We want a programmable remote-control toy robot for children from three up: a little humanoid that glides, turns and visibly steps with its legs on a hard floor. Head and arms are posed by hand and have to stay where the child leaves them. It should light up its eyes, react to a hand waved in front of its chest, and record and play back speech. The handset exists already and talks on 2.4 GHz, so you only do the robot. We plan 100,000 a year.

It must fit a 300 mm tall carton insert and weigh no more than 500 g, or small children won't carry it. I want at least 0.1 m/s on the floor and an hour of mixed play per charge, about a quarter of it walking. It runs from one 3.7 V rechargeable cell and charges through a USB-C socket in under two hours. It mustn't fall over on a 1 in 10 ramp, however the arms are set. Children will hold it by the body and shove a foot, so plan for 20 N at the sole. It has to pass EN 71 and EN 62115.

The shop price leaves us about 12 dollars a robot at the factory gate, so go easy on anything with a motor in it. We mould plastics and assemble by hand. Our toolroom won't build moulds with more than two slides, and we have no plastic welding on the line.

# The design

## What the play asks for

- Ramp: 1 in 10 is 5.7°. At 500 g the slope pulls with 0.5 × 9.81 × 0.1 = 0.49 N.
- Start: 0.14 m/s reached in 1 s is 0.14 m/s², or 0.07 N. With the slope that makes 0.28 N a foot.
- Shove: 20 N at the sole, fore and aft or sideways, with the body held. This sizes the legs.
- Posing: an arm of about 25 g with its weight 40 mm out pulls with 10 mN m. The joints must hold more than that.

## Stepping without walking

| Layout | At the brief's limits | Verdict |
|---|---|---|
| True two-legged walking | Feet 70 mm apart put 500 g 35 mm off one foot: 0.17 N m, in at least four geared servos | Too dear |
| Stiff legs on wheels | Two motors | Doesn't step |
| Driven wheels in the feet, free hips and knees | Two motors; one foot runs ahead and its leg swings | Chosen |

The 12 dollar aim decides this: two brushed motors, no encoders, and head and arms without drives.

Free hips and knees alone would fold. A link parallel to each thigh, 17 mm behind it and also 43.5 mm long, keeps sole and body parallel. A rocker between the thighs makes one leg advance as the other falls back. At 12° each way a foot moves 43.5 × sin 12° = 9 mm either side of the middle.

## Shoving a foot

The wheels touch the floor 87.5 mm below the knee. At the end of the stride the link's lever is 17 × cos 12° = 16.6 mm, so the link carries 20 × 87.5 / 16.6 = 105 N.

- **Hip pin:** steel, 4 mm. The link pulls 12.7 mm outside the pin's seat: 105 × 12.7 / 6.28 = 212 MPa. A 3 mm pin would see about 500 MPa, too much for soft steel.
- **Link:** acetal, 3 × 4.5 mm. With free ends it buckles at about 140 N.
- **Hip post:** part of the ABS hip block, estimated at 30 MPa in a fore-and-aft shove and still to be tested.
- **End of travel:** the hip pin runs in a curved slot of the thigh, whose ends stop the stride. They push on the pin with 20 × cos 12° × 43.5 / 17 = 50 N, at most 3.1 mm from its seat, which adds up to 25 MPa. The wire must be drawn hard enough to yield above the sum, 237 MPa.

## A drive that fits a boot

A 130-size motor gives 0.7 mN m at about 7,500 rpm. On 22 mm wheels, 61:1 gives 7,500 / 61 = 123 rpm, or 0.14 m/s.

| Reduction | Result |
|---|---|
| One worm stage | 61 teeth of module 0.5 make a wheel over 30 mm across, larger than the drive wheel: it hits the floor |
| Crown wheel and three spur stages | Chosen: 8:24, 10:30, 10:26, 10:26; the motor stands upright in the shin |

| Drive axle of one foot | mN m |
|---|---|
| Needed, 0.28 N × 11 mm | 3.1 |
| Rated, 0.7 × 61 × 0.6 | 26 |
| At the driver's limit of 0.68 A | 40 |
| Tyres slip, at a friction of 1 | about 15 |

Since the tyres slip first, a robot blocked under its own weight spares its teeth. Pressed down by a child, it loads them with up to 40 mN m; their strength at that is still to be worked out. The steel shafts run in greased holes of the acetal gearbox.

The drive axle lies 21 mm behind the centre of mass, which is 110 mm up. On the level the toes lift at 9.81 × 21 / 110 = 1.9 m/s², but on the ramp with the arms swung back at about (0.14 − 0.10) × 9.81 = 0.4 m/s². The controller therefore spreads starts, and stops in reverse, over 1 s. Two idler wheels carry each toe.

## Joints that stay where a child leaves them

Bare plastic friction fades as it wears, and ratchets would allow only set poses. Neck, shoulders and elbows therefore squeeze a greased O-ring of 1.5 mm cord in a 1.1 mm gap. I expect 30 to 80 mN m against the arm's 10. The head turns about a vertical axis, so its weight asks for almost nothing.

Moulded lugs stop the neck at 45° each way, the shoulders at −30° and 120°, and the elbows at 0° and 90°.

## Shells within two slides

With no welding, the shells are halves joined by screws in cored bosses. Most draw in plain two-plate moulds. The waist and neck use two slides each, the shin band one.

The waist has no screws of its own: tapered wings wedge into slots as chest and pelvis are screwed shut. Hip blocks, shoulder pegs, leg links, soles and gearbox halves serve both sides without mirrored tools, which saves tooling money.

| Pieces | Material | Process and what it asks |
|---|---|---|
| Body, limb and boot shells, waist, neck, hip blocks, soles, fists, keys, trim | ABS | Injection moulding; mostly 1.7 to 2 mm walls, draft, cored bosses |
| Gears, gearbox, wheels, links, pegs, rocker | Acetal, for sliding and wear | Injection moulding; gates clear of the teeth |
| Visor, light guide, chest windows | Polycarbonate, tinted or clear | Injection moulding; gates on their edges, with room for what is left of them |
| Tyres | TPE | Injection moulding; the inner groove is stripped off its pin |
| Shafts, axles, leg pins | C10C steel | Cropped from wire, pointed, knurled where pressed |
| Four circuit boards | FR4 | Surface-mounted; only the slide switch has pins through its board; other soldered parts, bar the key switches, aren't in the model yet |

Bought: motors and their capacitors, cell and its foam tape, speaker, microphone and its rubber sleeve, switches, black sleeving, O-rings and 51 screws of 2.2 mm.

## An hour from one cell

A quarter hour of walking at up to 1 A takes 250 mAh; boards, lamps and sound take about 105 more. Of a 500 mAh pouch cell I count on 85 %, or 425 mAh. The most it gives is 2 × 0.68 A for the motors, 0.4 A for sound and 0.1 A for logic: 1.9 A. The cell sits behind the screwed back, out of a child's reach.

Two infrared emitters and a receiver look out through the chest windows. Black sleeves keep the emitters' light from reaching the receiver directly.

## Wires through moving joints

Four eye wires pass through the neck. Its 6.2 mm bore lets their 5 × 2.8 mm plug through, 5.7 mm across its corners, so leads are soldered on the bench. Two motor wires run down each leg through hip block, thigh and knee, with slack at the pivots. Loops behind the chest let the back be lifted 30 mm to reach the plugs.

## Building and opening it

1. Build the gearboxes. Long bosses in the case hold the shafts upright while the lid goes on.
2. Close each thigh round its link and hip block, then the boot round knee and gearbox.
3. Join the legs round the rocker; add waist and pelvis.
4. Build arms and head.
5. Load the back with speaker, boards and cell. Fit ring, windows and keys in the chest, then lay in the legs, the sensor board, the head and the arms. Plug in the leads, close the back and fit six screws.

Caps over screws have only a spot of cement and can be prised off for repair.

## Check against the brief

| Target | Verdict |
|---|---|
| Under 300 mm tall | Met: 269 mm |
| 500 g at most | Met on the estimate of 440 g; to be weighed |
| 0.1 m/s | Gliding, met at rated load: 0.14 m/s. Stepping, the body goes at the mean of its feet, so the controller must keep the slower one above 0.06 m/s |
| One hour of play | Met by calculation: 355 of 425 mAh |
| Charged in under 2 h | Not shown yet: 500 mAh at 0.45 A is 1.1 h, which leaves 0.9 h for the slow end of the charge, to be timed on the cell |
| 1 in 10 ramp, any arm pose | Standing, to be tested: 21 / 110 = 0.19, and an estimated 8°, or 0.14, with the arms swung back. Starting uphill in that pose, to be tested: a start over 0.2 s would need 0.10 + 0.7 / 9.81 = 0.17 and lift the toes; over 1 s it needs 0.10 + 0.14 / 9.81 = 0.11. Lightly loaded, the motors may near their 13,000 rpm, or 0.25 m/s: 0.10 + 0.25 / 9.81 = 0.13, close to the estimated 0.14, so still to be tested on the ramp. Facing down, 26 / 110 = 0.24; a forward stop with the arms raised ahead is yet to be worked out |
| 20 N at the sole | Not shown yet; the weak pieces are the ABS hip post and the link, which carries 105 N and buckles at about 140. Sideways, 20 × 131 = 2,620 N mm would put 58 MPa in the hip post alone, too much for ABS: the pelvis must be shown to share it, or the post made thicker |
| Poses hold | To be tested, also after wear |
| Stepping, turning, programmed moves, lit eyes, gestures, speech, 2.4 GHz link | To be tested with the controller's software |
| EN 71, EN 62115 | To be tested: edges, pinching, drops, loudness; heat with blocked wheels and in charge |
| Two slides, no welding | Met: two at most, in waist and neck; pieces are screwed, glued, pressed or snapped |
| 12 dollars | Not costed; two plain motors, undriven joints and shared tools serve it. Parts and hand work must be priced for 100,000 a year before release |

Trade-offs I accept: moves are timed, not measured, so straight running depends on matched motors. There is no brake; gear friction stops the robot. With starts, and stops in reverse, spread over 1 s, it answers the handset more slowly. A hand will find about 2° of play in the legs, which the body's weight closes when it stands. And 51 screws are a lot of hand work, the price of shells that open for repair.

design.py (build123d, millimetres) builds the pieces and their assembly, and ends with product, the parts list, where each made piece names the folder of its shop programs. Its other words: bodies: what moves as one, the first standing still; joins: how the copies of a body hold; joints: a tree, each at 0 in the pose drawn; stops: copies that meet at the end of a range; loops: pins that close a linkage; couples: gears, screws, belts and cables; followers: pushed along until they touch; rolls: how it runs on the floor; cables: drawn only; order: each copy with the way it comes from, and how far; show: about six seconds of the product at work; along: threaded on before the wire is fixed; yearly: how many are made in a year; spec: the ratings, loads, sizes and flows of such a product; drives: what moves each axis; tools: tool points with their payload. Part 1 of 4:

FILE: design.py
"""Programmable remote-control toy robot. It faces -y, and its left side is +x.

Mirrored pieces are modelled for the left side, with +x outward.
"""

import math
from bisect import bisect
from functools import cache
from itertools import accumulate

from build123d import *


HEIGHT = 269
SIDES = 1, -1  # left, right
WALL, THIGH_WALL, RIB = 2, 1.7, 1.1
DRAFT = 0.75  # degrees, on bosses and ribs
SHUT_OFF = 3.5  # degrees, on the edges of openings where the halves of a mould shut on each other
GATE_ROOM = 0.5  # for what is left of a gate
PLAY = 0.1  # a side, between mouldings that nest
RUN, CLOSE_RUN = 0.25, 0.2  # on the diameter of moulded pivots; the closer fit is for those that keep the robot upright
TRIM_SUNK, TRIM_PROUD = 0.85, 0.45  # trim lies in a recess of the shell

# Thread-forming screws in cored bosses; their heads lie in wells
SCREW_D, LONG_SCREW, SHORT_SCREW = 2.2, 8, 6.5
PILOT_D, CLEAR_D, BOSS_D = 1.75, 2.5, 4.4
WELL_D, WELL_OUTSIDE, WELL_FLOOR = 4.8, 7.2, 1.5
FLANGE_HEAD_D = 8.4

# O-rings in silicone grease give the friction of neck, shoulders and elbows: squeezed by a fifth once the play is taken up, 30 to 80 mN m against 10 of an arm's weight
RING_BORE, RING_CORD, RING_ROOM = 8, 1.5, 1.1

# Head, about the middle of the helmet
HEAD_Z, HELMET_R, CHIN_Z = 237.2, 28.5, -27.3
VISOR_R, VISOR_T = 27.7, 1.1
VISOR_TOP = [(0, 7.3), (12, 6.3), (22.3, 3.6)]  # the right half of the opening, down to the middle of the chin
VISOR_SIDE = [VISOR_TOP[-1], (23.1, -3), (22.2, -10), (19.3, -15.2), (11, -18.3), (0, -19.2)]
VISOR_GATE_Z = VISOR_TOP[0][1] - 0.2
BROW = [(0, 12.6), (11, 11.8), (20, 9.3), (25.5, 4.2)]
FOREHEAD = [(0, 24.4), (11, 22.4), (20.5, 16), (26.3, 4.2)]
EAR_Z, EAR_D, EAR_FOOT, EAR_STEP, EAR_X, EAR_CAP_D = -2.5, 16, 22.6, 30.3, 32.3, 11.6
EAR_PEG_L = 2.5  # the cap's peg ends in the hollow of the ear
BAND_W, BAND_T, BAND_EAR_D, CREST_W, CREST_L = 11.5, 1.3, EAR_D + 0.8, 10.6, 18
FACE_R, FACE_T, FACE_RIM_Y, FACE_TOP, FACE_FLOOR = HELMET_R - WALL - PLAY, 1.5, -6.5, 11.5, -21.8
HEAD_SCREWS, MOUTH = [(10, 16.6), (-10, 16.6)], (0, -15.3)  # the upper two
WING = [(3, 4.3), (6.5, 2), (17, 2), (17, -0.8), (14.3, -1.3), (13, -3.2), (8, -5.2), (4.5, -5.6), (0, -3.8)]
WING_TIP, WING_RELIEF_W = (WING[2][0], (WING[2][1] + WING[3][1]) / 2), 2.2  # the light guide's gate, and the width of the notch that takes it
EYES = [(5.8, -1.8), (-5.8, -1.8)]
EYE_BOARD_Y, EYE_BOARD, EYE_POSTS = -14.5, (15.3, -9, 9), [(12, -6.3), (-12, -6.3)]
NECK_D, NECK_FLANGE_D = 11, 13
NECK_JOURNAL_D, NECK_CAP_D, NECK_BORE, NECK_LUG_R, NECK_TURN = 10, 14, 6.2, 10, 45  # the bore passes the eye lead's plug (JST SH, 5 x 2.8)
NECK_KEY = (4.75, -5.1), (4.9, 7.3)  # its front and rear corner
NECK_PLATE, NECK_PLATE_Z = (7.5, -8, 13), 20.3  # half width, front and rear of the plate under the collar, and its underside in the chest
NECK_SADDLE = [(0, 0.05), (4.6, 0.1), (6.3, 0.65), (6.3, 2.3), (0, 2.4)]  # half section of the plate over the collar

# Chest, about the height of the power button. Rows: height, one side, other side, depth from the seam, fullness
CHEST_Z, SEAM_Y, CHEST_FLOOR = 179, 7.5, -30
CHEST_RIM = [(z, -half, half) for z, half in [(CHEST_FLOOR, 21.5), (-26, 24.8), (-19, 28.8), (-11, 32), (-3, 33.3), (7, 32.6), (16, 31), (22, 29.2), (27, 24.8), (30.1, 19), (31.2, 14.5)]]
CHEST = [(*rim, deep, n) for rim, deep, n in zip(CHEST_RIM, (18.5, 23, 27.6, 30.3, 31.2, 30.3, 27.6, 24.3, 20.7, 17.3, 14.5), (2.4, 2.4, 2.4, 2.5, 2.6, 2.55, 2.45, 2.45, 2.7, 3, 3.2))]
YOKE = 0.035  # above the shoulders the back stands proud of the chest
BACK = [(*(size * (1 + YOKE * min(max(rim[0] / 20, 0), 1)) for size in rim), deep, 4) for rim, deep in zip(CHEST_RIM, (15, 18, 20.3, 21.3, 21.5, 21.5, 21.3, 20.5, 19.3, 17.5, 15.5))]
COLLAR_Z, COLLAR = 24.6, [(13, 34), (6.3, 24.6, 4)]
BREAST = [(0, -9), (9, -8.6, 6), (16.5, -2.5, 8), (21, 7), (26, 8.2), (22, 17), (17.5, 25), (0, 25)]
SHOULDER_PAD = [(21, 36), (21.3, 25, 8), (24.6, 11, 20), (30.3, -6.5, 4), (33, -8.8), (38, -8.8), (38, 36)]
BREASTBONE = [(0, 0), (11, 3.5), (17, 20.5), (15.5, 25.5), (0, 25.5)]
BELLY_ARCH = [(15.3, -34), (15.3, -29.2), (6.3, -21.6, 2)]
RING_D, RING_FOOT, RING_TOP, RING_SPIGOT_D, RING_BACK, BUTTON_D = 23.2, -23.8, -27, 16, -20.4, 11
WINDOW_D, WINDOW_Z, WINDOW_PITCH, LAMP_D, LAMP_Z = 8, 17, 9.5, 6.8, -16
WINDOWS, LAMP_SEAT = [(0, -16.2, 0), (WINDOW_PITCH, -15, 28), (-WINDOW_PITCH, -15, -28)], -17.3  # across, seat, and turn of the slant
KEY_AT, KEY_SEAT, KEY_FACE, KEY_SLANT, KEY_WAY, KEY_OFFSET = (16.3, -19.3), -11.4, -17.5, 33, -43, 1.7
SOUND_AT, SOUND_R, SOUND_D, SOUND_PANEL_R = (13.9, -9.4), 2.3, 1.7, 3.9
MIC_D, MIC_H, MIC_Y = 7.6, 4, -16  # a 6 mm capsule in its rubber sleeve
CHEST_SCREWS = [(side * x, z) for x, z in ((18.5, 21.5), (26.5, -4.5), (23.2, -15)) for side in (1, -1)]
SHOULDER_X, SHOULDER_Z, SHOULDER_TILT, SHOULDER_FACE, SHOULDER_BACK = 31, 11, 12, 1, -0.9

# Electrics in the chest: place of the parts' side, outline and screws of each board
BOARD_T = 1.2
SENSOR_Y, SENSOR_BOARD, SENSOR_POSTS = -4.9, [(14, 20), (20.4, 14), (20.4, -21.3), (18.5, -23.2)], [(14, 4), (-14, 4), (7.5, -14.5), (-7.5, -14.5)]
MAIN_Y, MAIN_BOARD = 7.3, [(13.5, 20), (22.5, 14.5), (22.5, -10.3), (18.5, -12.5), (18.5, -21)]
MAIN_POSTS = [(side * 19.3, z) for z in (11, -7.5) for side in SIDES]
REAR_Y, REAR_Z, REAR_BOARD, REAR_POSTS = 18.5, -18.8, [(18.5, -13.2), (18.5, -22), (13.3, -24.4)], [(15.3, -18.8), (-15.3, -18.8)]
SWITCH_X, SWITCH_TRAVEL, SWITCH_PITCH, USB_X, PANEL_Y = -7, 2, 2.5, 5.5, 25.3
CHARGE_LAMP_X, PAD_PITCH = -1.6, 1.8
PLUG_H, PLUG_PITCH, CELL_PLUG_H, CELL_PLUG_PITCH = 4.3, 1, 5.8, 2  # JST SH and PH
EYE_PADS, SENSOR_PADS, MIC_PADS, REAR_PADS = ([(x + k * PAD_PITCH, y) for k in range(count)] for x, y, count in ((2, -7, 4), (-17.5, -7, 8), (15.5, -3, 2), (4, REAR_Z + 4.1, 4)))
CELL_PLUG, REAR_PLUG, EYE_PLUG, SPEAKER_PLUG, SENSOR_PLUG = (17.5, 2), (11.5, -17.3), (0, 16.3), (-9, 16.4), (-16.8, 1.6)
MOTOR_PLUGS = {side: (side * 3.3, -17.3) for side in SIDES}
USB_W, USB_H = 9.2, 3.5  # opening for a USB-C receptacle
SPEAKER_D, SPEAKER_H, SPEAKER_Z, SPEAKER_Y = 28, 5, 8, 24.6
CELL_L, CELL_W, CELL_T, FOAM_T = 31.5, 20, 9, 0.8  # pouch cell 902030, taped to the main board with room to swell
CELL_AT = (-0.6, -1)  # 7 mm clear of the aerial at the board's top edge
CELL_Y = MAIN_Y + BOARD_T + FOAM_T + CELL_T
TACT_H, TACT_D, TACT_TRAVEL = 5, 3.5, 0.25  # tactile switch 6 x 6 x 5
KEY_FREE = 0.3  # between a key at rest and its switch
SHADE_D, SHADE_BORE, SHADE_L = 5, 4, 10.5  # black sleeves that keep the emitters' light from the receiver

# Waist and pelvis, about the middle of the pelvis
PELVIS_Z, PELVIS_X, PELVIS_R = 128.3, 22, 19.7
WAIST = [(7, 14.7), (11, 15), (15.5, 14.6), (19.2, 13.4), (22, 14.8), (26, 15.6), (31, 15.9)]  # height, radius
GROOVE_R = 1  # at the bottom of the waist's groove
# Two pairs of tapered wings on the waist wedge into slots of both pelvis halves and of chest and back as their screws draw them shut: underside, half outline
WING_T, WING_SHELF, WING_FILLET = 2.4, 1.5, 0.8
PELVIS_WING = 9.3, [(9, -10.5), (17, -10.5), (18.3, -9), (18.5, 0), (18.3, 9), (17, 10.5), (9, 10.5)]
CHEST_WING = CHEST_Z + CHEST_FLOOR + WALL + 0.3 - PELVIS_Z, [(12, -5.3), (15.8, -5.3), (19.5, 0), (19.2, 14), (17, 17), (5, 17)]
LAP_SCOOP = [(15, 24), (15, 16.5, 4), (8, 9.3, 10)]
SHIELD = [(4.3, 4.6), (5.7, -0.5), (6, -7.5), (4.6, -11.5)]
FLANK = [(13.5, 13), (11.8, 9.5), (19.5, 2), (19.5, 13)]
PELVIS_SCREWS = [(12, -5), (-12, -5)]
BLOCK_Y, BLOCK_Z, BLOCK_WALL, BLOCK_SHOULDER = (-4.7, 21), 4, 1.5, 1.3  # about the hip axis
BLOCK_WIRES, BEARING_D, BEARING_Z = (5.5, 11.5, 3.5), 9.4, 10  # front, rear and depth of the notch for the motor leads; the rocker's split tube and its reach up and down

# Arms: x runs outward along the shoulder axis, and the limb hangs along -z. Rows: place, front, rear, depth from the seam, fullness
POSE = {1: (12, 31), -1: (10, 49)}  # left and right arm: swing of the shoulder and bend of the elbow
SHOULDER_RANGE, ELBOW_RANGE = (-30, 120), (0, 90)
STUB_D = 15.5
PEG_D, PEG_SQUARE, PEG_END, PEG_FLANGE_D, PEG_LUG_R, PEG_LUG_L = 10, 7.6, 11, 13.8, 9.3, 5.5
ELBOW_X, UPPER_ARM, HUB_D, LINK_W, LINK_H, HUB_FACES = 20.3, 26.3, 13.6, 9, 8, (11.5, 28.8)
ARM_SEAM = 22.4, -0.11  # place at the shoulder axis, and slope
ARM_RIM = [(-25.5, -1, 9.5), (-22.5, -7, 12.5), (-14, -9, 14), (-6, -9.8, 14), (2, -10, 13.3), (10, -9.2, 12), (16.5, -6.6, 10), (20.3, -3.8, 7.3), (21.7, -1, 4.5)]
ARM_INNER = [(*rim, deep, 4.5) for rim, deep in zip(ARM_RIM, (9.5, 12, 15, 16.5, 16.3, 15.5, 13, 7.5, 3))]
ARM_OUTER = [(*rim, deep, 4.6) for rim, deep in zip(ARM_RIM, (3.5, 7.5, 11, 12, 11, 8.6, 5.8, 3.5, 2))]
ARM_FACETS = {-1: [((15, -9.6, 0), (-0.42, -0.9, 0.05)), ((16, -9.2, -6), (-0.33, -0.9, -0.22)), ((7, 0, -5), (-0.92, 0, -0.38)), ((9, -3, 13), (-0.55, -0.45, 0.7))],
              1: [((30.5, -7.6, -8), (0.6, -0.8, 0.08)), ((32.3, 0, 0), (0.96, 0, 0.28)), ((32.5, 0, -16), (0.87, -0.25, -0.42))]}
SHOULDER_CAP_D, SHOULDER_CAP_X, SHOULDER_CAP_TILT = 9.4, 32.6, 16
SHOULDER_CAP_SUNK, SHOULDER_CAP_TIP, SHOULDER_CAP_BORE = 0.25, SHOULDER_CAP_X - 4, 2.6  # its underside, and the end and hollow of its peg
FOREARM_SEAM = 4, -0.075
FOREARM_RIM = [(-61.5, 0, 7), (-60, -4, 10.5), (-56, -8, 14), (-48, -11.4, 17), (-38, -12.5, 17.5), (-26, -11.3, 16), (-16, -9, 11.5), (-10.5, -7.2, 6.5)]
FOREARM_INNER = [(*rim, deep, 2.7) for rim, deep in zip(FOREARM_RIM, (5, 10, 15, 18, 17.7, 16, 13.7, 11.5))]
FOREARM_OUTER = [(*rim, deep, 2.6) for rim, deep in zip(FOREARM_RIM, (1.8, 3.7, 6.7, 10.3, 12.3, 12.3, 9.5, 5.5))]
FOREARM_SCREWS, DISC_AT, DISC_D, DISC_X = [(0, -25), (0, -34)], (2.6, -29.5), 17.2, 18.6
FOREARM_CREASE_Z = -25.2
WRIST_AT, WRIST_TURN = (0, 2.8, -50), 42
FIST = [(-3.1, [(8.4, 6.5), (5.4, 9.3), (-5.5, 9.3), (-10, 5.8)]), (0.3, [(8.35, 6.48), (5.38, 9.25), (-5.48, 9.25), (-9.95, 5.78)]),
        (11, [(7.8, 6.2), (5.2, 8.7), (-4.6, 8.7), (-8.6, 5.5)]), (14.4, [(5.8, 5.6), (4.4, 7.5), (-3.4, 7.5), (-6.2, 5)])]  # height over the wrist, half outline
THUMB = [(0.3, (-0.5, 11, -9.35, -2.6, 2.6)), (7.5, (-0.3, 10.8, -9.2, -3.2, 2.4)), (12, (1.5, 8.6, -8, -4.2, 1.2))]
FINGER_PITCH = 3.6

# Legs: a thigh and a link of the same length keep each sole level. The weight of the body lies between the two and keeps their play closed.
LEG_X, LEG_Y, HIP_Z, KNEE_Z = 35, -7.5, 131, 87.5
THIGH_L = HIP_Z - KNEE_Z
STRIDE = 12  # degrees each way
LINK_Y, LINK_DEPTH, LINK_T, LINK_EYE_L, LINK_EYE_WALL, LINK_PLAY = 17, 4.5, 3, 4, 1.6, 0.1  # the link runs down the back of the thigh
HIP_PIN_D, HIP_PIN_L, HIP_PIN_X, KNEE_PIN_D, KNEE_PIN_L = 4, 28, 10.3, 3, 10.6  # steel, pressed into hip block and boot
PIN_KNURL, PIN_PRESS, HIP_SEAT_TAPER = 3, 0.02, 4  # the hip pin's seat narrows over its last 4 mm, where it grips the knurl
HIP_POST_D, HIP_POST_TAPER, HIP_HUB_END, KNEE_POST_D = 6.4, 3.5, -2, 4.6
ROCKER_DROP, ROCKER_R, BALL_D, ROCKER_PIVOT_D = 12, 24.3, 3.8, 4.4
ROCKER_ARM, ROCKER_T = [(3, 4.8), (ROCKER_R - 1, 1.3)], 3  # reach and half depth of the arms, which are deep along the push of the thighs
HIP_WIRES, HIP_WIRES_D = (6.3, -6.8), 5.2  # it passes the motor lead's plug (JST SH, 3 x 2.8)

# Thigh, about the hip axis. Rows: place, one edge, other edge, depth from the seam, fullness
DRUM_AT, DRUM_R, DRUM_INSIDE = (9, -4), 17, -12.6
DRUM_FACE, DRUM_FACE_R, DRUM_LEAN = (9.5, 10, -6), 13.2, 13
THIGH = [(-43, -8.5, 11, 9, 2.8), (-38, -9.8, 12.7, 10, 2.8), (-33, -10.4, 15.8, 10.7, 2.8), (-27, -11.2, 18.5, 11.2, 2.8),
         (-19, -11.2, 18.5, 11.2, 2.7), (-12.5, -9.3, 17, 10.3, 2.6), (-8, -5, 15, 7.5, 2.5)]
THIGH_PANEL = [(-6, -16), (-6.5, -22.5), (15, -28.3), (15.5, -21)]
THIGH_STUD = [(-4.9, -17.4, 1), (-0.7, -18.7, 1), (-1.4, -21, 1), (-5.6, -19.7, 1)]
TONGUE_R, TONGUE_X, TONGUE_TOP = 13, 6.7, -29
THIGH_SCREWS, THIGH_DOWEL = [(8.8, 3.3), (9.8, -13)], (-4, -24)
HIP_COVER = [(-3.5, 13.5, 5), (17, 5.5, 7), (1, -15.5, 5), (-15.5, -3, 6)]  # about the middle of the drum's face
HIP_COVER_T = 1.3

# Boot, from the floor
SOLE_Z, DECK_Z = 2, 84.5
SHIN = [(-1, -33, 26, 20, 5), (17, -34, 25.2, 19.9, 5), (27, -34.5, 23, 19.6, 5), (45, -33.7, 22.3, 19.2, 5), (60, -32.3, 21, 18.6, 5),
        (70, -30.5, 17.7, 17.8, 4.8), (78, -28.5, 13, 16.8, 4.4), (82.5, -27.2, 10.7, 16.1, 4.2), (DECK_Z, -26, 9.5, 15.2, 4)]
SHIN_FORM = dict(crest=0.66, wedge=0.08)
TOE_MID = 5
TOE = [(y, TOE_MID - high, TOE_MID + high, wide, 2.5) for y, high, wide in [
    (-57.5, 6, 4.5), (-56.5, 11.5, 9.5), (-53.5, 17, 15), (-47, 22.5, 19.5), (-39, 26.3, 21.3), (-30, 27.8, 21.7), (-21, 24, 21.5), (-14.5, 15, 20.7), (-10, 8, 17)]]
TOE_PAD = [(-60, 22), (-46, 23.8), (-38, 28), (-28, 29.7), (-28, 40), (-60, 40)]
TOE_PAD_PLAN = [(3.8, -52.1, 12), (10.2, -48.8, 10), (13.1, -45, 5), (12.5, -37), (12.5, -27)]
WELT_Z = 7
SHIN_BAND = [(-40, 61.5), (-22, 61.8, 12), (-9.5, 56.8, 8), (8, 72, 10), (14, 73), (8.5, 81), (2, 79.5, 8), (-10.5, 67, 6), (-22, 74.7, 8), (-40, 74.7)]
BAND_END_X = 13.7  # its two ends hook round the calf and stop square
BUCKLE_W, BUCKLE_LOW, BUCKLE_HINGE, BUCKLE_HIGH = 12.4, 66, 74.7, 78
BUCKLE_SEAT = [(-40, 70), (-29.2, 70), (-26.8, BUCKLE_HIGH + 1.3), (-40, BUCKLE_HIGH + 1.3)]  # it runs out to the sides
CHEEK_X, CHEEK_R, CHEEK_FACE = TONGUE_X + 0.15, 13.3, 14
CUFF_NOTCH = [(LEG_Y - 19, 92), (LEG_Y, 74, 7), (LEG_Y + 19, 92)]
ANKLE_AT, ANKLE_FACE = (-0.5, 26.5), 20.6
BOOT_SCREWS = [(6.5, 64.5), (-51.3, 14), (18, 29)]  # the one at the heel
SHIN_RIBS, SHIN_RIB_X, HEEL_RIB_Y = (38, 45, 58), 10, 3
SOLE = [(17.1, 5), (17.1, -45.7, 12), (6.8, -54.2, 9)]  # half outline; it ends 1 mm ahead of the tyres
SOLE_OPENING = [(0, 26.6), (14.7, 25.7, 1), (14.7, -45, 12), (6.2, -52.9, 9), (0, -53.3)]  # its two ends lean by the shut-off angle
SOLE_LOW, SOLE_T, SOLE_RIBS, SOLE_KEY_X = SOLE_Z + WALL + 0.2, 1.4, (-41, -6), 15.6
HEEL_R, HEEL_X, HEEL_WALL = 13.7, 16.1, 1.5  # the heel swells round the drive wheels, 0.7 mm clear of the stretched tyres
KNUCKLE = [(6.2, 90.8, 3.2), (12.8, 90.8, 3.2), (12.8, 78.6), (9, 80.3), (6.2, 83.2)]  # behind the knee, round the link's pin
KNEE_CAP_D, ANKLE_CAP_D, CAP_PEG_D = 16.6, 14.2, 2.6

# Foot drive: motor 130, crown wheel and three spur stages of module 0.5, 61 to 1
MODULE, BACKLASH, SHIFT, FACE_W = 0.5, 0.06, 0.4, 2
MOTOR_SHIFT = 0.3
MOTOR_TEETH, CROWN_TEETH, PINION_TEETH, FIRST_TEETH, SPUR_TEETH = 8, 24, 10, 30, 26
GEAR_RATIO = CROWN_TEETH / MOTOR_TEETH * FIRST_TEETH * SPUR_TEETH ** 2 / PINION_TEETH ** 3
WHEEL_D, WHEEL_W, WHEEL_X, RIM_D = 22, 5, 10, 18
TYRE_W, TYRE_SET_BACK, TYRE_STRETCH, BEAD_H, BEAD_W = 3.5, 0.4, 0.25, 0.5, 1.2  # a bead round the rim keeps the tyre on
IDLER_D, IDLER_W, IDLER_X, WHEELBASE = 16, 4, 7.5, 47
SHAFT_D, SHAFT_L, SHAFT_LEAD, SHAFT_PLAY, AXLE_L, PRESS_D = 2, 17.4, 0.25, 0.12, 30, 1.95
AXLE = (16, WHEEL_D / 2)  # 21 mm behind the centre of mass, which is 110 mm high: it stands on a slope of 10 degrees
IDLER = (AXLE[0] - WHEELBASE, IDLER_D / 2)
STAGE_WAYS = 150, 176, 160  # degrees from each shaft to the one after it, from the axle on
STAGE_GAPS = [MODULE * ((PINION_TEETH + SPUR_TEETH) / 2 + SHIFT)] * 2 + [MODULE * (PINION_TEETH + FIRST_TEETH) / 2]
SHAFTS = list(accumulate(zip(STAGE_GAPS, STAGE_WAYS), lambda at, step: (at[0] + step[0] * math.cos(math.radians(step[1])), at[1] + step[0] * math.sin(math.radians(step[1]))), initial=AXLE))
GEAR_X = [4.2, 1.7, -0.8, -4.4]  # inner face of the wheel on each shaft, from the axle to the crown
MOTOR_D, MOTOR_FLATS, MOTOR_L, MOTOR_SHAFT_L, MOTOR_BOSS_D, MOTOR_TABS, MOTOR_PINION_L = 20.1, 15.1, 25, 9, 6.1, 6.6, 4.5  # size 130
MOTOR_Y, MOTOR_Z = SHAFTS[3][0], SHAFTS[3][1] + 13.5
CASE_X, CASE_WALL, CASE_BOSS_X = 9.3, 1.6, 9.85
CASE_FILLET = 1.5 * CASE_WALL  # outside, which leaves half the wall inside
CASE_SCREWS, CASE_SCREW_WEBS = [(10.5, 28.4), (-19, 9.5), (-25.9, 40)], (250, 50, 0)  # places, and the way from each to the wall
CASE_DOWELS, CASE_DOWEL_WEBS, DOWEL_D, DOWEL_L, DOWEL_PLAY = [(4.7, 33), (-25.8, 23)], (180, 0), 2, 5, 0.06
CASE_PEGS, CASE_PEG_D = [(5, 22), (-18.5, 31)], 3  # the rear peg stands close to the axle, so that their play doesn't lift the tyres into the heel
CASE_SEAT_FLOORS = ANKLE_FACE - WALL, 17  # the pegs' seats are cored down to the boot's wall
WEB_RECESS, GATE_R, PINION_HUB = (2.3, 4.5, 0.3), 3.4, (5.2, 0.8)  # the gates of the wheels lie in a recess of the web, the pinion's on its hub


# ---------------------------------------------------------------- features

def tan(degrees):
    return math.tan(math.radians(degrees))


def polar(r, degrees, about=(0, 0)):
    return about[0] + r * math.cos(math.radians(degrees)), about[1] + r * math.sin(math.radians(degrees))


def spot(axis, at, along):
    """The point at a place along "x", "y" or "z", with its other two coordinates in their usual order."""
    point = list(at[:2])
    point.insert("xyz".index(axis), along)
    return Vector(*point)


def outline(corners, lay):
    """A closed wire through corners (u, v) or (u, v, radius); lay(u, v) puts them in space."""
    points, runs = [lay(*corner[:2]) for corner in corners], []
    for k, (point, corner) in enumerate(zip(points, corners)):
        if len(corner) < 3 or corner[2] <= 0:
            runs.append([point])
            continue
        back, on = (points[k - 1] - point).normalized(), (points[(k + 1) % len(points)] - point).normalized()
        half, r = math.acos(back.dot(on)) / 2, corner[2]
        runs.append([point + back * (r / math.tan(half)), point + (back + on).normalized() * (r / math.sin(half) - r), point + on * (r / math.tan(half))])
    edges = []
    for run, following in zip(runs, runs[1:] + runs[:1]):
        edges += [Edge.make_three_point_arc(*run)] if len(run) > 1 else []
        edges.append(Edge.make_line(run[-1], following[0]))
    return Wire(edges)


def grown(corners, by):
    """The same corners with every side moved outward."""
    points, moved = [Vector(*corner[:2]) for corner in corners], []
    sense = math.copysign(1, sum(a.cross(b).Z for a, b in zip(points, points[1:] + points[:1])))
    for k, (point, corner) in enumerate(zip(points, corners)):
        a, b = (point - points[k - 1]).normalized(), (points[(k + 1) % len(points)] - point).normalized()
        point = point + (a + b).cross(Vector(0, 0, sense)) * (by / (1 + a.dot(b)))
        moved.append((point.X, point.Y, *(max(r + by * math.copysign(1, sense * a.cross(b).Z), 0.2) for r in corner[2:] if r)))
    return moved


def oblong(u0, u1, v0, v1, r=0):
    return [(u0, v0, r), (u1, v0, r), (u1, v1, r), (u0, v1, r)]


def paired(corners):
    """A symmetric outline from its right half."""
    return [*corners, *((-u, *rest) for u, *rest in corners[::-1] if u)]


def slab(axis, corners, start, end, draft=DRAFT):
    """A prism along an axis; it has these corners at start, and widens toward end by the draft."""
    near = outline(corners, lambda u, v: spot(axis, (u, v), start))
    if not draft:
        return Solid.extrude(Face(near), spot(axis, (0, 0), end - start))
    return Solid.make_loft([near, outline(grown(corners, abs(end - start) * tan(draft)), lambda u, v: spot(axis, (u, v), end))], ruled=True)


def turned(axis, at, corners):
    """A solid of revolution from corners (radius, place along the axis, and a fillet radius if any)."""
    return Solid.revolve(Face(outline(corners, lambda r, h: spot(axis, (at[0], at[1] - r), h))), 360, Axis(spot(axis, at, 0), spot(axis, (0, 0), 1)))


def pin(axis, at, d, start, end, draft=DRAFT, lead=0):
    """A round post or hole, d across at start, that widens toward end by the draft; lead chamfers a post's tip, or flares a hole's mouth if negative."""
    step = math.copysign(abs(lead), end - start)
    tip = [(d / 2 - lead, start), (d / 2, start + step)] if lead else [(d / 2, start)]
    return turned(axis, at, [(0, start), *tip, (d / 2 + abs(end - start - step) * tan(draft), end), (0, end)])


def past(axis, place, way=1):
    """All that lies beyond a place on an axis."""
    return slab(axis, oblong(-300, 300, -300, 300), place, place + 300 * way, 0)


def pilot(axis, at, face, floor):
    """The cored hole of a screw boss, with its lead-in."""
    way = math.copysign(1, floor - face)
    return turned(axis, at, [(0, face - way), (CLEAR_D / 2, face - way), (CLEAR_D / 2, face), (PILOT_D / 2, face + 0.5 * way), (PILOT_D / 2 - abs(floor - face) * tan(0.55), floor), (0, floor)])


def well(axis, at, face, mouth):
    """The bore for a screw and its head, in a tube that ends at face."""
    way = math.copysign(1, mouth - face)
    seat = face + way * WELL_FLOOR
    return turned(axis, at, [(0, face - way), (CLEAR_D / 2, face - way), (CLEAR_D / 2, seat), (WELL_D / 2 - 0.1, seat), (WELL_D / 2 - 0.1 + abs(mouth - seat) * tan(DRAFT), mouth), (0, mouth)])


def collar(axis, at, face, way):
    """The ring on the end of a well that takes the boss and lines the two halves up."""
    bore, outside = BOSS_D / 2 + PLAY, WELL_OUTSIDE / 2 - 0.1
    return turned(axis, at, [(bore, face - 0.5 * way), (outside, face - 0.5 * way), (outside, face + way), (bore + 0.3, face + way), (bore, face + 0.6 * way)])


def arc_slot(axis, about, r, swing, width, start, end):
    """The way of a pin that swings about a point."""
    ways = [(r + width / 2, -swing), (r + width / 2, 0), (r + width / 2, swing), (r - width / 2, swing), (r - width / 2, 0), (r - width / 2, -swing)]
    a, b, c, d, e, f = (spot(axis, polar(*way, about), start) for way in ways)
    high, low = (spot(axis, polar(width / 2, s * (swing + 90), polar(r, s * swing, about)), start) for s in (1, -1))
    rim = Wire([Edge.make_three_point_arc(*points) for points in ((a, b, c), (c, high, d), (d, e, f), (f, low, a))])
    return Solid.extrude(Face(rim), spot(axis, (0, 0), end - start))


def both(shape):
    """A feature and its mirror image on the other side."""
    return [shape, shape.mirror(Plane.YZ)]


def cut(*tools):
    add(list(tools), mode=Mode.SUBTRACT)


def mirrored(left):
    with BuildPart() as right:
        add(left)
        mirror(about=Plane.YZ, mode=Mode.REPLACE)
    return right.part


# ---------------------------------------------------------------- sculpted bodies

def spaced(lengths, count):
    """Index and share of count places at even steps along a chain of lengths."""
    run = [0, *accumulate(lengths)]
    marks = [run[-1] * k / (count - 1) for k in range(count)]
    return [(i := min(bisect(run, s) - 1, len(lengths) - 1), (s - run[i]) / lengths[i]) for s in marks]


def blend(a, b, share):
    return tuple(u + (v - u) * share for u, v in zip(a, b))


def strides(rows):
    return [math.hypot(b[0] - a[0], max(abs(v - u) for u, v in zip(a[1:4], b[1:4]))) for a, b in zip(rows, rows[1:])]


def faired(rows):
    """Close rows on curves that pass through the given ones and never overshoot them."""
    steps = strides(rows)
    rates = [[(v - u) / h for u, v in zip(a, b)] for a, b, h in zip(rows, rows[1:], steps)]
    slopes = [rates[0], *([2 * p * q / (p + q) if p * q > 0 else 0 for p, q in zip(a, b)] for a, b in zip(rates, rates[1:])), rates[-1]]
    return [tuple((1 + 2 * t) * (1 - t) ** 2 * a + t * (1 - t) ** 2 * steps[k] * p + t * t * (3 - 2 * t) * b + t * t * (t - 1) * steps[k] * q
                  for a, b, p, q in zip(rows[k], rows[k + 1], slopes[k], slopes[k + 1])) for k, t in spaced(steps, 900)]


def arch(y0, y1, deep, n, lean, crest, wedge):
    """Points across a half shell, from just under one rim to the other. Fullness 2 is an ellipse, 5 nearly square; the sides lean in for draft."""
    top, fine = y0 + crest * (y1 - y0), [(y1 + 0.7 * lean, -0.7)]
    for k in range(241):
        c, s = polar(1, k * 0.75)
        c, s = math.copysign(abs(c) ** (2 / n), c), abs(s) ** (2 / n) * (0 < k < 240)
        reach = y1 - top if c > 0 else top - y0
        fine.append((top + (reach - min(lean * deep, 0.5 * reach) * s) * c, deep * s * (1 - wedge * min(c, 0) ** 2)))
    fine.append((y0 - 0.7 * lean, -0.7))
    return [blend(fine[i], fine[i + 1], t) for i, t in spaced([math.dist(a, b) for a, b in zip(fine, fine[1:])], 17)]


def body(rows, along, pull, wall=0.0, seam=(0, 0), crest=0.5, wedge=0.0):
    """One half of a smooth body, lofted through rows along one axis. It rises toward pull ("+x", "-y", ...) from its seam (place, slope).
    With a wall it is the room inside, which reaches past the seam; with a negative wall it stands proud."""
    way, across = int(pull[0] + "1"), ({"x", "y", "z"} - {along, pull[1]}).pop()
    place = lambda x, y, up: Vector(*({along: x, across: y, pull[1]: seam[0] + seam[1] * x + way * up}[axis] for axis in "xyz"))
    fine, inset, pick = faired(rows), max(wall, 0), min if wall >= 0 else max
    first, last, wires = rows[0][0] + inset, rows[-1][0] - inset, []
    for i, t in spaced(strides(fine), 23):
        x = first + (blend(fine[i], fine[i + 1], t)[0] - rows[0][0]) * (last - first) / (rows[-1][0] - rows[0][0])
        k = min(max(bisect(fine, (x,)) - 1, 0), len(fine) - 2)
        a, b = fine[k], fine[k + 1]
        near = [blend(a, b, (x - a[0]) / (b[0] - a[0])), *(row for row in fine if abs(row[0] - x) < abs(wall))]
        less = [math.copysign(math.sqrt(max(wall ** 2 - (row[0] - x) ** 2, 0)), wall) for row in near]
        sizes = [sign * pick(sign * row[j] - d for row, d in zip(near, less)) for j, sign in ((1, -1), (2, 1), (3, 1))]
        steep = min(math.hypot(1, max(abs(b[j] - a[j]) for j in (1, 2)) / (b[0] - a[0])), 4)
        tilt = tan(1.2) * (2 * x - first - last) / (last - first)  # draft on the two ends
        points = [place(x - tilt * up, y, up) for y, up in arch(*sizes, near[0][4], tan(1.5) * steep, crest, wedge)]
        wires.append(Wire([Edge.make_spline(points, parameters=list(range(17))), Edge.make_line(points[-1], points[0])]))
    low = place(0, 0, -0.3 * (wall > 0))
    normal = (place(1, 0, 0) - place(0, 0, 0)).cross(place(0, 1, 0) - place(0, 0, 0))
    return Solid.make_loft(wires).split(Plane(low, z_dir=normal * normal.dot(place(0, 0, 1) - place(0, 0, 0))), Keep.TOP)


# ---------------------------------------------------------------- head

def dome(r, way, past_seam=0.0):
    """Half a ball toward the front (-1) or the rear (1)."""
    return Solid.make_sphere(r, Plane((0, 0, 0), x_dir=(0, 0, -1), z_dir=(0, way, 0)), -math.degrees(math.asin(past_seam / r)), 90)


def helmet(way, wall=0.0):
    floor = CHIN_Z + wall
    return dome(HELMET_R - wall, way, 0.3 * (wall > 0)) - slab("x", [(-40, floor + 40 * way * -tan(1)), (40, floor + 40 * way * tan(1)), (40, -50), (-40, -50)], -40, 40, 0)


def across(points):
    """The points of a symmetric curve from left to right, given its right half from the middle."""
    return [(-x, z) for x, z in points[:0:-1]] + list(points)


def between(upper, lower, y):
    """A front-view outline bounded by two symmetric curves."""
    top, bottom = ([Vector(x, y, z) for x, z in across(curve)] for curve in (upper, lower))
    return Face(Wire([Edge.make_spline(top), Edge.make_line(top[-1], bottom[-1]), Edge.make_spline(bottom[::-1]), Edge.make_line(bottom[0], top[0])]))


def visor_opening():
    """Its walls fan out from a point inside the helmet."""
    apex = Vector(0, -3, -4)
    rays = [[Vector(x, -math.sqrt((HELMET_R - WALL) ** 2 - x * x - z * z), z) - apex for x, z in curve] for curve in (across(VISOR_TOP), across(VISOR_SIDE[::-1])[::-1])]
    rims = [Wire([Edge.make_spline([apex + ray * ((y - apex.Y) / ray.Y) for ray in curve]) for curve in rays]) for y in (-7, -32)]
    return Solid.make_loft(rims, ruled=True)


def helmet_holes(more=0.0):
    """Seats of the ears, the neck and the band's tab, half in each shell."""
    return [*both(pin("x", (0, EAR_Z), EAR_D + 2 * (PLAY + more), EAR_FOOT, 35, 0)), pin("z", (0, 0), NECK_JOURNAL_D + RUN + 2 * more, CHIN_Z - 2, CHIN_Z + 3, 0),
            slab("z", oblong(-2.6 - more, 2.6 + more, -1.1 - more, 1.1 + more), HELMET_R - 4, HELMET_R + 2, 0)]


def make_helmet_front():
    with BuildPart() as room:
        add(helmet(-1, WALL))
        cut(*(pin("y", at, BOSS_D, FACE_RIM_Y - FACE_T, -25) for at in HEAD_SCREWS))
    with BuildPart() as shell:
        add(helmet(-1))
        add(dome(HELMET_R + 0.35, -1) & Solid.extrude(between(FOREHEAD, BROW, -5), (0, -30, 0)))
        cut(Solid.extrude(between([(x - 0.2 * (x > 24), z - 0.15) for x, z in BROW], [(0, 0), (12, 0), (23, 3)], -5), (0, -30, 0)) - dome(HELMET_R - 0.6, -1))  # the step under the brow
        cut(room.part)
        cut(visor_opening(), *helmet_holes(), *(pilot("y", at, FACE_RIM_Y - FACE_T, -17) for at in HEAD_SCREWS))
    return shell.part


def make_helmet_rear():
    inside, floor = HELMET_R - WALL, CHIN_Z + WALL
    with BuildPart() as ribs:
        add([pin("y", at, WELL_OUTSIDE - 0.2, FACE_RIM_Y, 30) for at in (*HEAD_SCREWS, MOUTH)])
        add(both(slab("y", oblong(EAR_FOOT - PLAY - 0.2 - RIB, EAR_FOOT - PLAY - 0.2, EAR_Z - 6, EAR_Z + 6), 0, 20)))  # behind the ears
        add(both(slab("y", oblong(NECK_CAP_D / 2 + 0.5, NECK_LUG_R + 0.2, floor - 1, NECK_RING_Z + 2.1), 0, 15)))  # stops of the neck
        lip = turned("y", (0, 0), [(inside - 1.35, -1.3), (inside - 0.3, -1.3), (inside - 0.12, 0), (inside + 0.5, 0), (inside + 0.5, 10), (inside - 1.5, 10)])
        add(both(lip & slab("y", oblong(2.3, 21, 9, 40), -3, 10, 0)))  # lip
        add(dome(HELMET_R - WALL / 2, 1, 12), mode=Mode.INTERSECT)
    with BuildPart() as shell:
        add(helmet(1))
        cut(helmet(1, WALL))
        add(ribs.part - past("z", floor - 0.5, -1))
        cut(*helmet_holes(), *(well("y", at, FACE_RIM_Y, 30) for at in (*HEAD_SCREWS, MOUTH)))
    return shell.part


def make_visor():
    """A lens that lies in the helmet's opening."""
    with BuildPart() as visor:
        add(dome(VISOR_R, -1))
        cut(dome(VISOR_R - VISOR_T, -1, 1))
        add(Pos(0, -PLAY, 0) * visor_opening(), mode=Mode.INTERSECT)
        cut(slab("y", oblong(-15, 15, VISOR_GATE_Z, 12), -20, -28, 1))  # a flat for the gate
    return visor.part


def face_dish(wall=0.0):
    return dome(FACE_R - wall, -1) & slab("y", oblong(-30, 30, FACE_FLOOR + wall, FACE_TOP - wall), FACE_RIM_Y + 0.3 * (wall > 0), -30, -1)


def ear_ways(more=0.0):
    return both(pin("x", (0, EAR_Z), EAR_D + 2.4 + 2 * more, EAR_FOOT - 1.5, 45, 0))


def make_face_plate():
    """The black mask behind the visor, which carries the eyes."""
    tip_x, tip_z = WING_TIP
    with BuildPart() as room:
        add(face_dish(FACE_T))
        cut(pin("y", MOUTH, BOSS_D, FACE_RIM_Y + 1, -25), *(pin("y", at, BOSS_D, EYE_BOARD_Y, -25) for at in EYE_POSTS))
    with BuildPart() as plate:
        add(face_dish())
        add(slab("y", paired([(13, 19.3, 3), (14.5, FACE_TOP - 1)]), FACE_RIM_Y, FACE_RIM_Y - FACE_T, -2))  # lug for the helmet's screws
        cut(room.part)
        cut(slab("y", grown(paired(WING), PLAY), -17, -28, 0), *ear_ways(), pin("y", MOUTH, 4.6, -16, -26) - dome(FACE_R - 0.4, -1),
            *(pin("y", at, CLEAR_D, FACE_RIM_Y - 3, FACE_RIM_Y + 2, 0) for at in HEAD_SCREWS), *(pilot("y", at, EYE_BOARD_Y, EYE_BOARD_Y - 6.2) for at in EYE_POSTS))
        cut(pilot("y", MOUTH, FACE_RIM_Y, -23))
        cut(slab("y", oblong(tip_x - 1, tip_x + PLAY + GATE_ROOM, tip_z - WING_RELIEF_W / 2, tip_z + WING_RELIEF_W / 2, 0.3), -17, -28, 0))  # notch for the light guide's gate
    return plate.part


def make_light_guide():
    """The wings of the eyes, with a pipe down to each lamp."""
    with BuildPart() as guide:
        add((dome(FACE_R, -1) & slab("y", paired(WING), -17, -28, 0)) - dome(FACE_R - FACE_T, -1, 1))
        add([pin("y", at, 2.8, EYE_BOARD_Y - 2.4, -25) for at in EYES])
    return guide.part


def ball(r):
    return Solid.make_sphere(r, Plane.XZ)


def make_head_band():
    """Band and crest; a tab locates it in the helmet's seam."""
    inside, outside, top = HELMET_R + PLAY, HELMET_R + PLAY + BAND_T, HEIGHT - HEAD_Z
    with BuildPart() as band:
        add(ball(outside) & slab("z", oblong(-35, 35, -BAND_W / 2 - 0.5, BAND_W / 2 + 0.5), EAR_Z + 5, 35, -1.2))
        add(slab("z", oblong(-CREST_W / 2, CREST_W / 2, -CREST_L / 2, CREST_L / 2, 1.5), 25, 35, -3) & ball(top))
        cut(ball(inside), *both(pin("x", (0, EAR_Z), BAND_EAR_D, 20, 35, 0)))
        for angle in range(20, 48, 6):  # ribs
            x, z = polar(outside, 90 - angle)
            cut(*both(slab("y", [(x - 0.1, z + 1), (x - 0.1, z - 0.45), (x + 1.6, z - 0.5), (x + 1.6, z + 1)], -3.5, 3.5, 0)))
        add(slab("z", oblong(-2.4, 2.4, -0.95, 0.95), HELMET_R - 2.5, inside + 0.5))
    return band.part


def make_ear():
    """Along x, about its own axis; the flange lies against the inside of the helmet."""
    r = EAR_D / 2
    with BuildPart() as ear:
        add(pin("x", (0, 0), EAR_D + 1.8, EAR_FOOT, 27, -1.5) & Solid.make_sphere(HELMET_R - WALL - PLAY, Plane((0, 0, -EAR_Z))))
        add(turned("x", (0, 0), [(0, EAR_FOOT), (r, EAR_FOOT), (r - 0.15, EAR_STEP, 0.6), (7.05, EAR_STEP), (7, EAR_X, 0.2), (EAR_CAP_D / 2 + PLAY, EAR_X), (EAR_CAP_D / 2 + 0.05, EAR_X - 0.8), (0, EAR_X - 0.8)]))
        cut(turned("x", (0, 0), [(0, EAR_FOOT - 1), (r - 1.5, EAR_FOOT - 1), (r - 1.65, EAR_STEP - 1.5), (4, EAR_X - 2.4), (0, EAR_X - 2.4)]),
            pin("x", (0, 0), CAP_PEG_D + 2 * PLAY, EAR_X - 0.79, EAR_FOOT, 0, -0.3))
    return ear.part


def make_ear_cap():
    return cap([(EAR_CAP_D / 2, 0), (EAR_CAP_D / 2 - 0.05, 1.1, 0.3), (0, 1.3)], CAP_PEG_D, EAR_PEG_L)


NECK_RING_Z = CHIN_Z + WALL + RING_ROOM
NECK_FOOT = CHEST_Z + COLLAR_Z - HEAD_Z

def make_neck():
    """About the middle of the helmet. A key fills the slot in the chest, two plates grip the collar of chest and back, and a lug limits the turn of the head."""
    journal, flange, cap_r, top = NECK_JOURNAL_D / 2, NECK_FLANGE_D / 2, NECK_CAP_D / 2, NECK_RING_Z + 2
    (wide, front, rear), low = NECK_PLATE, CHEST_Z + NECK_PLATE_Z - HEAD_Z
    ceiling = [(y, NECK_FOOT - WALL - 0.02 - abs(y - SEAM_Y) * tan(1)) for y in (rear, SEAM_Y, front)]
    with BuildPart() as neck:
        add(turned("z", (0, 0), [(0, NECK_FOOT - 0.5), (NECK_KEY[0][0] - 0.5, NECK_FOOT - 0.5), (NECK_KEY[0][0] - 0.5, NECK_FOOT + 0.25), (NECK_D / 2, NECK_FOOT + 0.25),
                                 (NECK_D / 2, CHIN_Z - 1.3), (flange, CHIN_Z - 1.1), (flange, CHIN_Z - 0.05), (journal, CHIN_Z - 0.05),
                                 (journal, NECK_RING_Z), (cap_r, NECK_RING_Z), (cap_r, top), (0, top)]))
        add(slab("z", [(0, 0), *(polar(NECK_LUG_R, way) for way in (NECK_TURN - 180, -105, -75, -NECK_TURN))], NECK_RING_Z + 0.2, top - 0.1, 0))
        add(slab("z", paired([(0, NECK_KEY[0][1] - 0.08), (*NECK_KEY[0], 3), NECK_KEY[1], (0, NECK_KEY[1][1] + 0.08)]), low + 1, NECK_FOOT + 0.5, 0))
        add(both(slab("x", [(front, low), (rear, low), *ceiling], 0, wide, -0.55)))
        add(slab("y", paired([(x, NECK_FOOT + z) for x, z in NECK_SADDLE]), -1, rear - 1, 0))
        add(slab("y", oblong(-2.8, 2.8, NECK_FOOT + 0.9, NECK_FOOT + 4, 0.5), -NECK_D / 2 - 0.4, -4, 3))  # throat plate
        cut(neck_bore())
    return neck.part


def neck_bore():
    return pin("z", (0, 0), NECK_BORE, NECK_FOOT - 5, NECK_RING_Z + 3, 0.55)


# ---------------------------------------------------------------- chest

SHOULDER = Pos(SHOULDER_X, 0, SHOULDER_Z) * Rot(0, -SHOULDER_TILT, 0)
PEG_RING_X = SHOULDER_BACK - RING_ROOM


@cache
def chest_skin(way, wall=0.0):
    return body(CHEST if way < 0 else BACK, "z", "-y" if way < 0 else "+y", wall, (SEAM_Y, 0))


def dee(r, back=SEAM_Y + 2, draft=1):
    """A round front on two sides that run back past the seam with draft."""
    spread = (r + back) * tan(draft)
    return [(-r, -r, r - 0.3), (back, -r - spread), (back, r + spread), (-r, r, r - 0.3)]


def shoulder_face(place):
    """All beyond a face square to the shoulder axis, which leans a little for draft."""
    return SHOULDER * Pos(place, 0, 0) * Rot(0, 0, -0.6) * past("x", 0)


def chest_body(way, wall=0.0):
    """Front (-1) or back (1), with the collar's scoop."""
    seam = SEAM_Y - way * 0.3 * (wall > 0)
    with BuildPart() as chest:
        add(chest_skin(way, wall))
        if way < 0 and not wall:
            add(chest_skin(-1, -0.6) & slab("y", paired(BREAST), 2, -30, -1.5))
            add([chest_skin(-1, -0.8) & pad for pad in both(slab("y", SHOULDER_PAD, SEAM_Y + 1, -30, -1) - shoulder_face(SHOULDER_FACE - 0.05))])
            add(chest_skin(-1, -1.2) & slab("y", paired(BREASTBONE), -5, -30, -2))
            add(chest_skin(-1, -0.5) & slab("y", paired([(0, -19.3), (7, -19.3), (16.5, -27.3), (14, -29), (0, -29)]), -5, -30, -1))
            add(pin("y", (0, 0), RING_D + 1, RING_FOOT, -18, 12))
        if way < 0:
            boss = slab("x", dee(9.6), SHOULDER_BACK + 1, -9, 0) if wall else slab("x", dee(11), SHOULDER_FACE + 0.5, -6, 24)
            add(both(SHOULDER * boss - shoulder_face(SHOULDER_BACK + WALL - wall if wall else SHOULDER_FACE) - past("y", seam)))
        if way > 0:
            cut(slab("y", grown(oblong(-11.5, 12, REAR_Z - 3.6, REAR_Z + 3.6, 2), wall), PANEL_Y - wall, 32, 10))  # sunk panel for switch and socket
        cut(slab("y", grown(paired(COLLAR), wall), SEAM_Y - way, 35 * way, 1))
        if way < 0:
            cut(slab("y", grown(paired(COLLAR), wall - 0.3), -6.5, -25, 12))
    return chest.part


def shoulder_notch(more=0.0, draft=1):
    return SHOULDER * slab("x", dee((PEG_D + RUN) / 2 + more, draft=draft), -3, 4, 0)


def neck_notch(more=0.0, draft=0.8):
    (flat, front), rear = NECK_KEY[0], SEAM_Y + 2
    return slab("z", grown(paired([(flat, front - 0.08, 2.8), (flat + (rear - front) * tan(draft), rear)]), PLAY / 2 + more), COLLAR_Z - 3, COLLAR_Z + 2, 0)


def belly_notch(more=0.0):
    return slab("y", grown(paired(BELLY_ARCH), more), -26, SEAM_Y + 2)


def chest_notches():
    """Ways from the seam for the shoulder pegs, the neck and the waist."""
    wide = BELLY_ARCH[0][0] - 0.05
    return [*both(shoulder_notch()), neck_notch(), belly_notch(), slab("y", oblong(-wide, wide, CHEST_FLOOR - 2, CHEST_FLOOR + WALL + 0.5), -6.5, SEAM_Y + 2)]


def slanted(d, face, slant, lens):
    """A black window along y: a cup with a slanted rim, a lens sunk in it, and a flange behind."""
    flange_d = d + 1.3
    with BuildPart() as window:
        add(pin("y", (0, 0), d - 0.15, face - d, 0, 0.6) - Pos(0, face, 0) * Rot(-slant, 0, 0) * past("y", 0, -1))
        add(pin("y", (0, 0), flange_d, 0, 1, 0))
        cut(past("x", flange_d / 2 - GATE_ROOM))  # a flat on the flange for the gate
        cut(turned("y", (0, 0), [(0, lens - 1), (d / 2 - 2.2, lens - 0.8, 2), (d / 2 - 1.2, lens + 0.3), (d / 2 - 0.95, face - d), (0, face - d)]))
        cut(pin("y", (0, 0), d - 2.4, 1.01, lens + 1.3, -2))
    return window.part


def make_window():
    return slanted(WINDOW_D, -5.3, 24, -3.3)


def make_lamp_window():
    return slanted(LAMP_D, -4.2, 17, -2.8)


KEY_OUTLINE = oblong(-4.1, 4.1, -3.9, 3.9, 3.8)


def key_place(side):
    """The keys lie on their seats, turned so that their faces follow the chest."""
    return Pos(side * KEY_AT[0], KEY_SEAT, KEY_AT[1]) * Rot(0, -KEY_WAY if side > 0 else 180 + KEY_WAY, 0)


KEY_SWITCHES = [(0, 0), *((side * polar(-KEY_OFFSET, KEY_WAY, KEY_AT)[0], polar(-KEY_OFFSET, KEY_WAY, KEY_AT)[1]) for side in (1, -1))]


def wing_slots(wing, way, seam, rise, inside, end=30):
    """Shelves in the front (-1) or rear (1) shell, over and under a pair of the waist's wings; the slot between them has the wings' own taper."""
    low, reach, start = wing[0] + rise, max(x for x, _ in wing[1]), seam - way
    shelves = slab("y", oblong(inside, 26, low - WING_SHELF, low + WING_T + WING_SHELF), start, 25 * way)
    return both(shelves - slab("y", grown(oblong(inside - 2, reach + 0.5, low, low + WING_T), -way * start * tan(DRAFT)), start, end * way, -DRAFT))


def chest_slots(way):
    """The chest's slots end just ahead of the wings."""
    return wing_slots(CHEST_WING, way, SEAM_Y, PELVIS_Z - CHEST_Z, WAIST[5][1] + 0.3, 30 if way > 0 else 0.05 - CHEST_WING[1][0][1])


def key_guide(more=0.0):
    return slab("y", grown(KEY_OUTLINE, RUN / 2 + more), -15, 8, 0.6)


def front_holes(more=0.0):
    """Stepped holes for the windows and the status lamp, the guides of the keys, and the sound holes."""
    lenses = [*(((x, WINDOW_Z), WINDOW_D, seat) for x, seat, _ in WINDOWS), ((0, LAMP_Z), LAMP_D, LAMP_SEAT)]
    return [*(pin("y", at, d + 3 * PLAY + 2 * more, seat + 0.01, -30, -0.6, -0.3) for at, d, seat in lenses), *(pin("y", at, d + 1.6 + 2 * more, seat - more, 0) for at, d, seat in lenses),
            *(key_place(side) * key_guide(more) for side in SIDES), *(key_place(side) * key_tongue(0.15 + more) for side in SIDES),
            *(hole for way in (90, 210, 330) for hole in both(pin("y", polar(SOUND_R, way, SOUND_AT), SOUND_D + 2 * more, -23, MIC_Y + 1)))]


def make_chest():
    with BuildPart() as room:
        add(chest_body(-1, WALL))
        cut(*chest_slots(-1), *(pin("y", at, BOSS_D, SEAM_Y + 1, -25) for at in CHEST_SCREWS),
            *(pin("y", at, BOSS_D, SENSOR_Y, -25) for at in SENSOR_POSTS), pin("y", (0, 0), RING_SPIGOT_D + 2.4, RING_BACK, -25),
            *(pin("y", (x, WINDOW_Z), WINDOW_D + 2.4, seat, -25) for x, seat, _ in WINDOWS), pin("y", (0, LAMP_Z), LAMP_D + 2.4, LAMP_SEAT, -25),
            *(key_place(side) * slab("y", grown(KEY_OUTLINE, 1.25), 0, -15) for side in (1, -1)),
            pin("y", SOUND_AT, MIC_D + 2.2, MIC_Y + MIC_H, -25))
        add(pin("y", SOUND_AT, MIC_D - 0.2, MIC_Y + MIC_H + 0.01, MIC_Y, -DRAFT, -0.3))
    with BuildPart() as shell:
        add(chest_body(-1))
        add([key_place(side) * (slab("y", grown(KEY_OUTLINE, 0.8), -13, 4, 3) - key_face(0.7)) for side in (1, -1)])  # bezels of the keys
        cut(room.part)
        cut(*chest_notches(), pin("y", (0, 0), RING_D + 2 * PLAY, RING_FOOT, -30, 20), pin("y", (0, 0), RING_SPIGOT_D + 2 * PLAY, RING_FOOT - 0.01, -15, 0, -0.3),
            *front_holes(),
            *(pilot("y", at, SEAM_Y, SEAM_Y - 13) for at in CHEST_SCREWS), *(pilot("y", at, SENSOR_Y, SENSOR_Y - 13) for at in SENSOR_POSTS))
        cut(*both(slab("y", [polar(SOUND_PANEL_R, way, SOUND_AT) for way in range(30, 360, 60)], -15, -30, 1) - chest_skin(-1, 0.4)))  # panels round the sound holes
        for low, high in (((29.3, -14.8), (31, -10)), ((27.1, -19.5), (27.6, -18.3))):  # marks on the flanks
            cut(*both(slab("y", [low, high, (high[0] + 2, high[1]), (low[0] + 2, low[1])], 1.5, -8, 1) - chest_skin(-1, 0.4)))
    return shell.part


def back_notch(more=0.0):
    return pin("z", (0, 0), 2 * (BELLY_ARCH[0][0] - 0.1 + more), CHEST_FLOOR - 2, CHEST_FLOOR + 2.6, 0)


def shoulder_ribs(x_end=None, y_end=SEAM_Y):
    """One closes the chest's notch behind the shoulder peg, and two stop the peg's lug."""
    r, clear = (PEG_D + RUN) / 2 - 0.12, PEG_FLANGE_D / 2 + 0.35
    ribs = [(SHOULDER_BACK + 0.15, SHOULDER_BACK + 1.35, -r, r, 1), *((PEG_RING_X - PEG_LUG_L, PEG_RING_X + 0.2, way * clear, way * (PEG_LUG_R + 0.1), 0) for way in SIDES)]
    seat = pin("x", (0, 0), PEG_D + RUN, -3, 7, 0)
    web = SHOULDER * pin("y", (PEG_RING_X - PEG_LUG_L - 0.1, PEG_LUG_R + 0.5), 2, SEAM_Y - 0.9, y_end)  # it ties the upper stop to the screw's well
    return [*both(web), *(copy for x0, x1, z0, z1, tip in ribs for copy in both(SHOULDER * (slab("y", oblong(x0, x_end or x1, z0, z1), tip, y_end) - seat)))]


def make_back():
    """, but for its edge."""
    with BuildPart() as room:
        add(chest_body(1, WALL))
        cut(*(pin("y", at, WELL_OUTSIDE, SEAM_Y - 1, 32) for at in CHEST_SCREWS), *(pin("y", at, BOSS_D, MAIN_Y + BOARD_T, 32) for at in MAIN_POSTS),
            *(pin("y", at, BOSS_D, REAR_Y, 32) for at in REAR_POSTS), *shoulder_ribs(6, 32), *chest_slots(1),
            *(rib for way, x0, x1 in ((1, 14.7, 18.5), (-1, 10, 16.5))  # they guard the cell
              for rib in both(slab("y", oblong(x0, x1, CELL_AT[1] + way * (CELL_W / 2 + 0.6), CELL_AT[1] + way * (CELL_W / 2 + 0.6 + RIB)), CELL_Y - 3.5, 32))),
            turned("y", (0, SPEAKER_Z), [(SPEAKER_D / 2 + 0.3, SPEAKER_Y - 3), (SPEAKER_D / 2 + 1.3, SPEAKER_Y - 3), (SPEAKER_D / 2 + 1.5, 32), (SPEAKER_D / 2 - 1.8, 32),
                                  (SPEAKER_D / 2 - 1.6, SPEAKER_Y), (SPEAKER_D / 2 + PLAY, SPEAKER_Y)]))
    with BuildPart() as shell:
        add(chest_body(1))
        cut(room.part)
        add([*shoulder_ribs(), *(collar("y", at, SEAM_Y, -1) & chest_skin(-1, WALL + PLAY).moved(Pos(0, 0.3, 0)) for at in CHEST_SCREWS)])
        cut(back_notch(), *(well("y", at, SEAM_Y, 32) for at in CHEST_SCREWS), *(pilot("y", at, MAIN_Y + BOARD_T, MAIN_Y + 17) for at in MAIN_POSTS),
            *(pilot("y", at, REAR_Y, REAR_Y + 6) for at in REAR_POSTS),
            *(slab("y", oblong(-half, half, z - 0.9, z + 0.9, 0.85), 25, 32, 0) for z, half in ((SPEAKER_Z + k * 3.6, math.sqrt(11.5 ** 2 - (k * 3.9) ** 2)) for k in range(-2, 3))),
            slab("y", oblong(USB_X - USB_W / 2, USB_X + USB_W / 2, REAR_Z - USB_H / 2, REAR_Z + USB_H / 2, 1.6), 22, 27, 0),
            slab("y", oblong(SWITCH_X - 2.5, SWITCH_X + 2.5, REAR_Z - 1.25, REAR_Z + 1.25, 0.4), 22, 27, 0), pin("y", (CHARGE_LAMP_X, REAR_Z), 1.6, 22, 27, 0))
    return shell.part


def make_ring():
    bore = (BUTTON_D + RUN) / 2
    with BuildPart() as ring:
        add(turned("y", (0, 0), [(bore + 0.3, RING_BACK), (RING_SPIGOT_D / 2 - 0.3, RING_BACK), (RING_SPIGOT_D / 2, RING_BACK - 0.3), (RING_SPIGOT_D / 2, RING_FOOT), (RING_D / 2, RING_FOOT),
                                 (RING_D / 2 - 0.05, RING_FOOT - 0.8), (7.9, RING_TOP + 0.3, 1), (7.2, RING_TOP + 0.3), (7, RING_TOP - 0.2), (6.3, RING_TOP - 0.2), (bore, RING_TOP + 0.4), (bore, RING_BACK - 0.3)]))
    return ring.part


KEY_BACK = SENSOR_Y - TACT_H - KEY_FREE
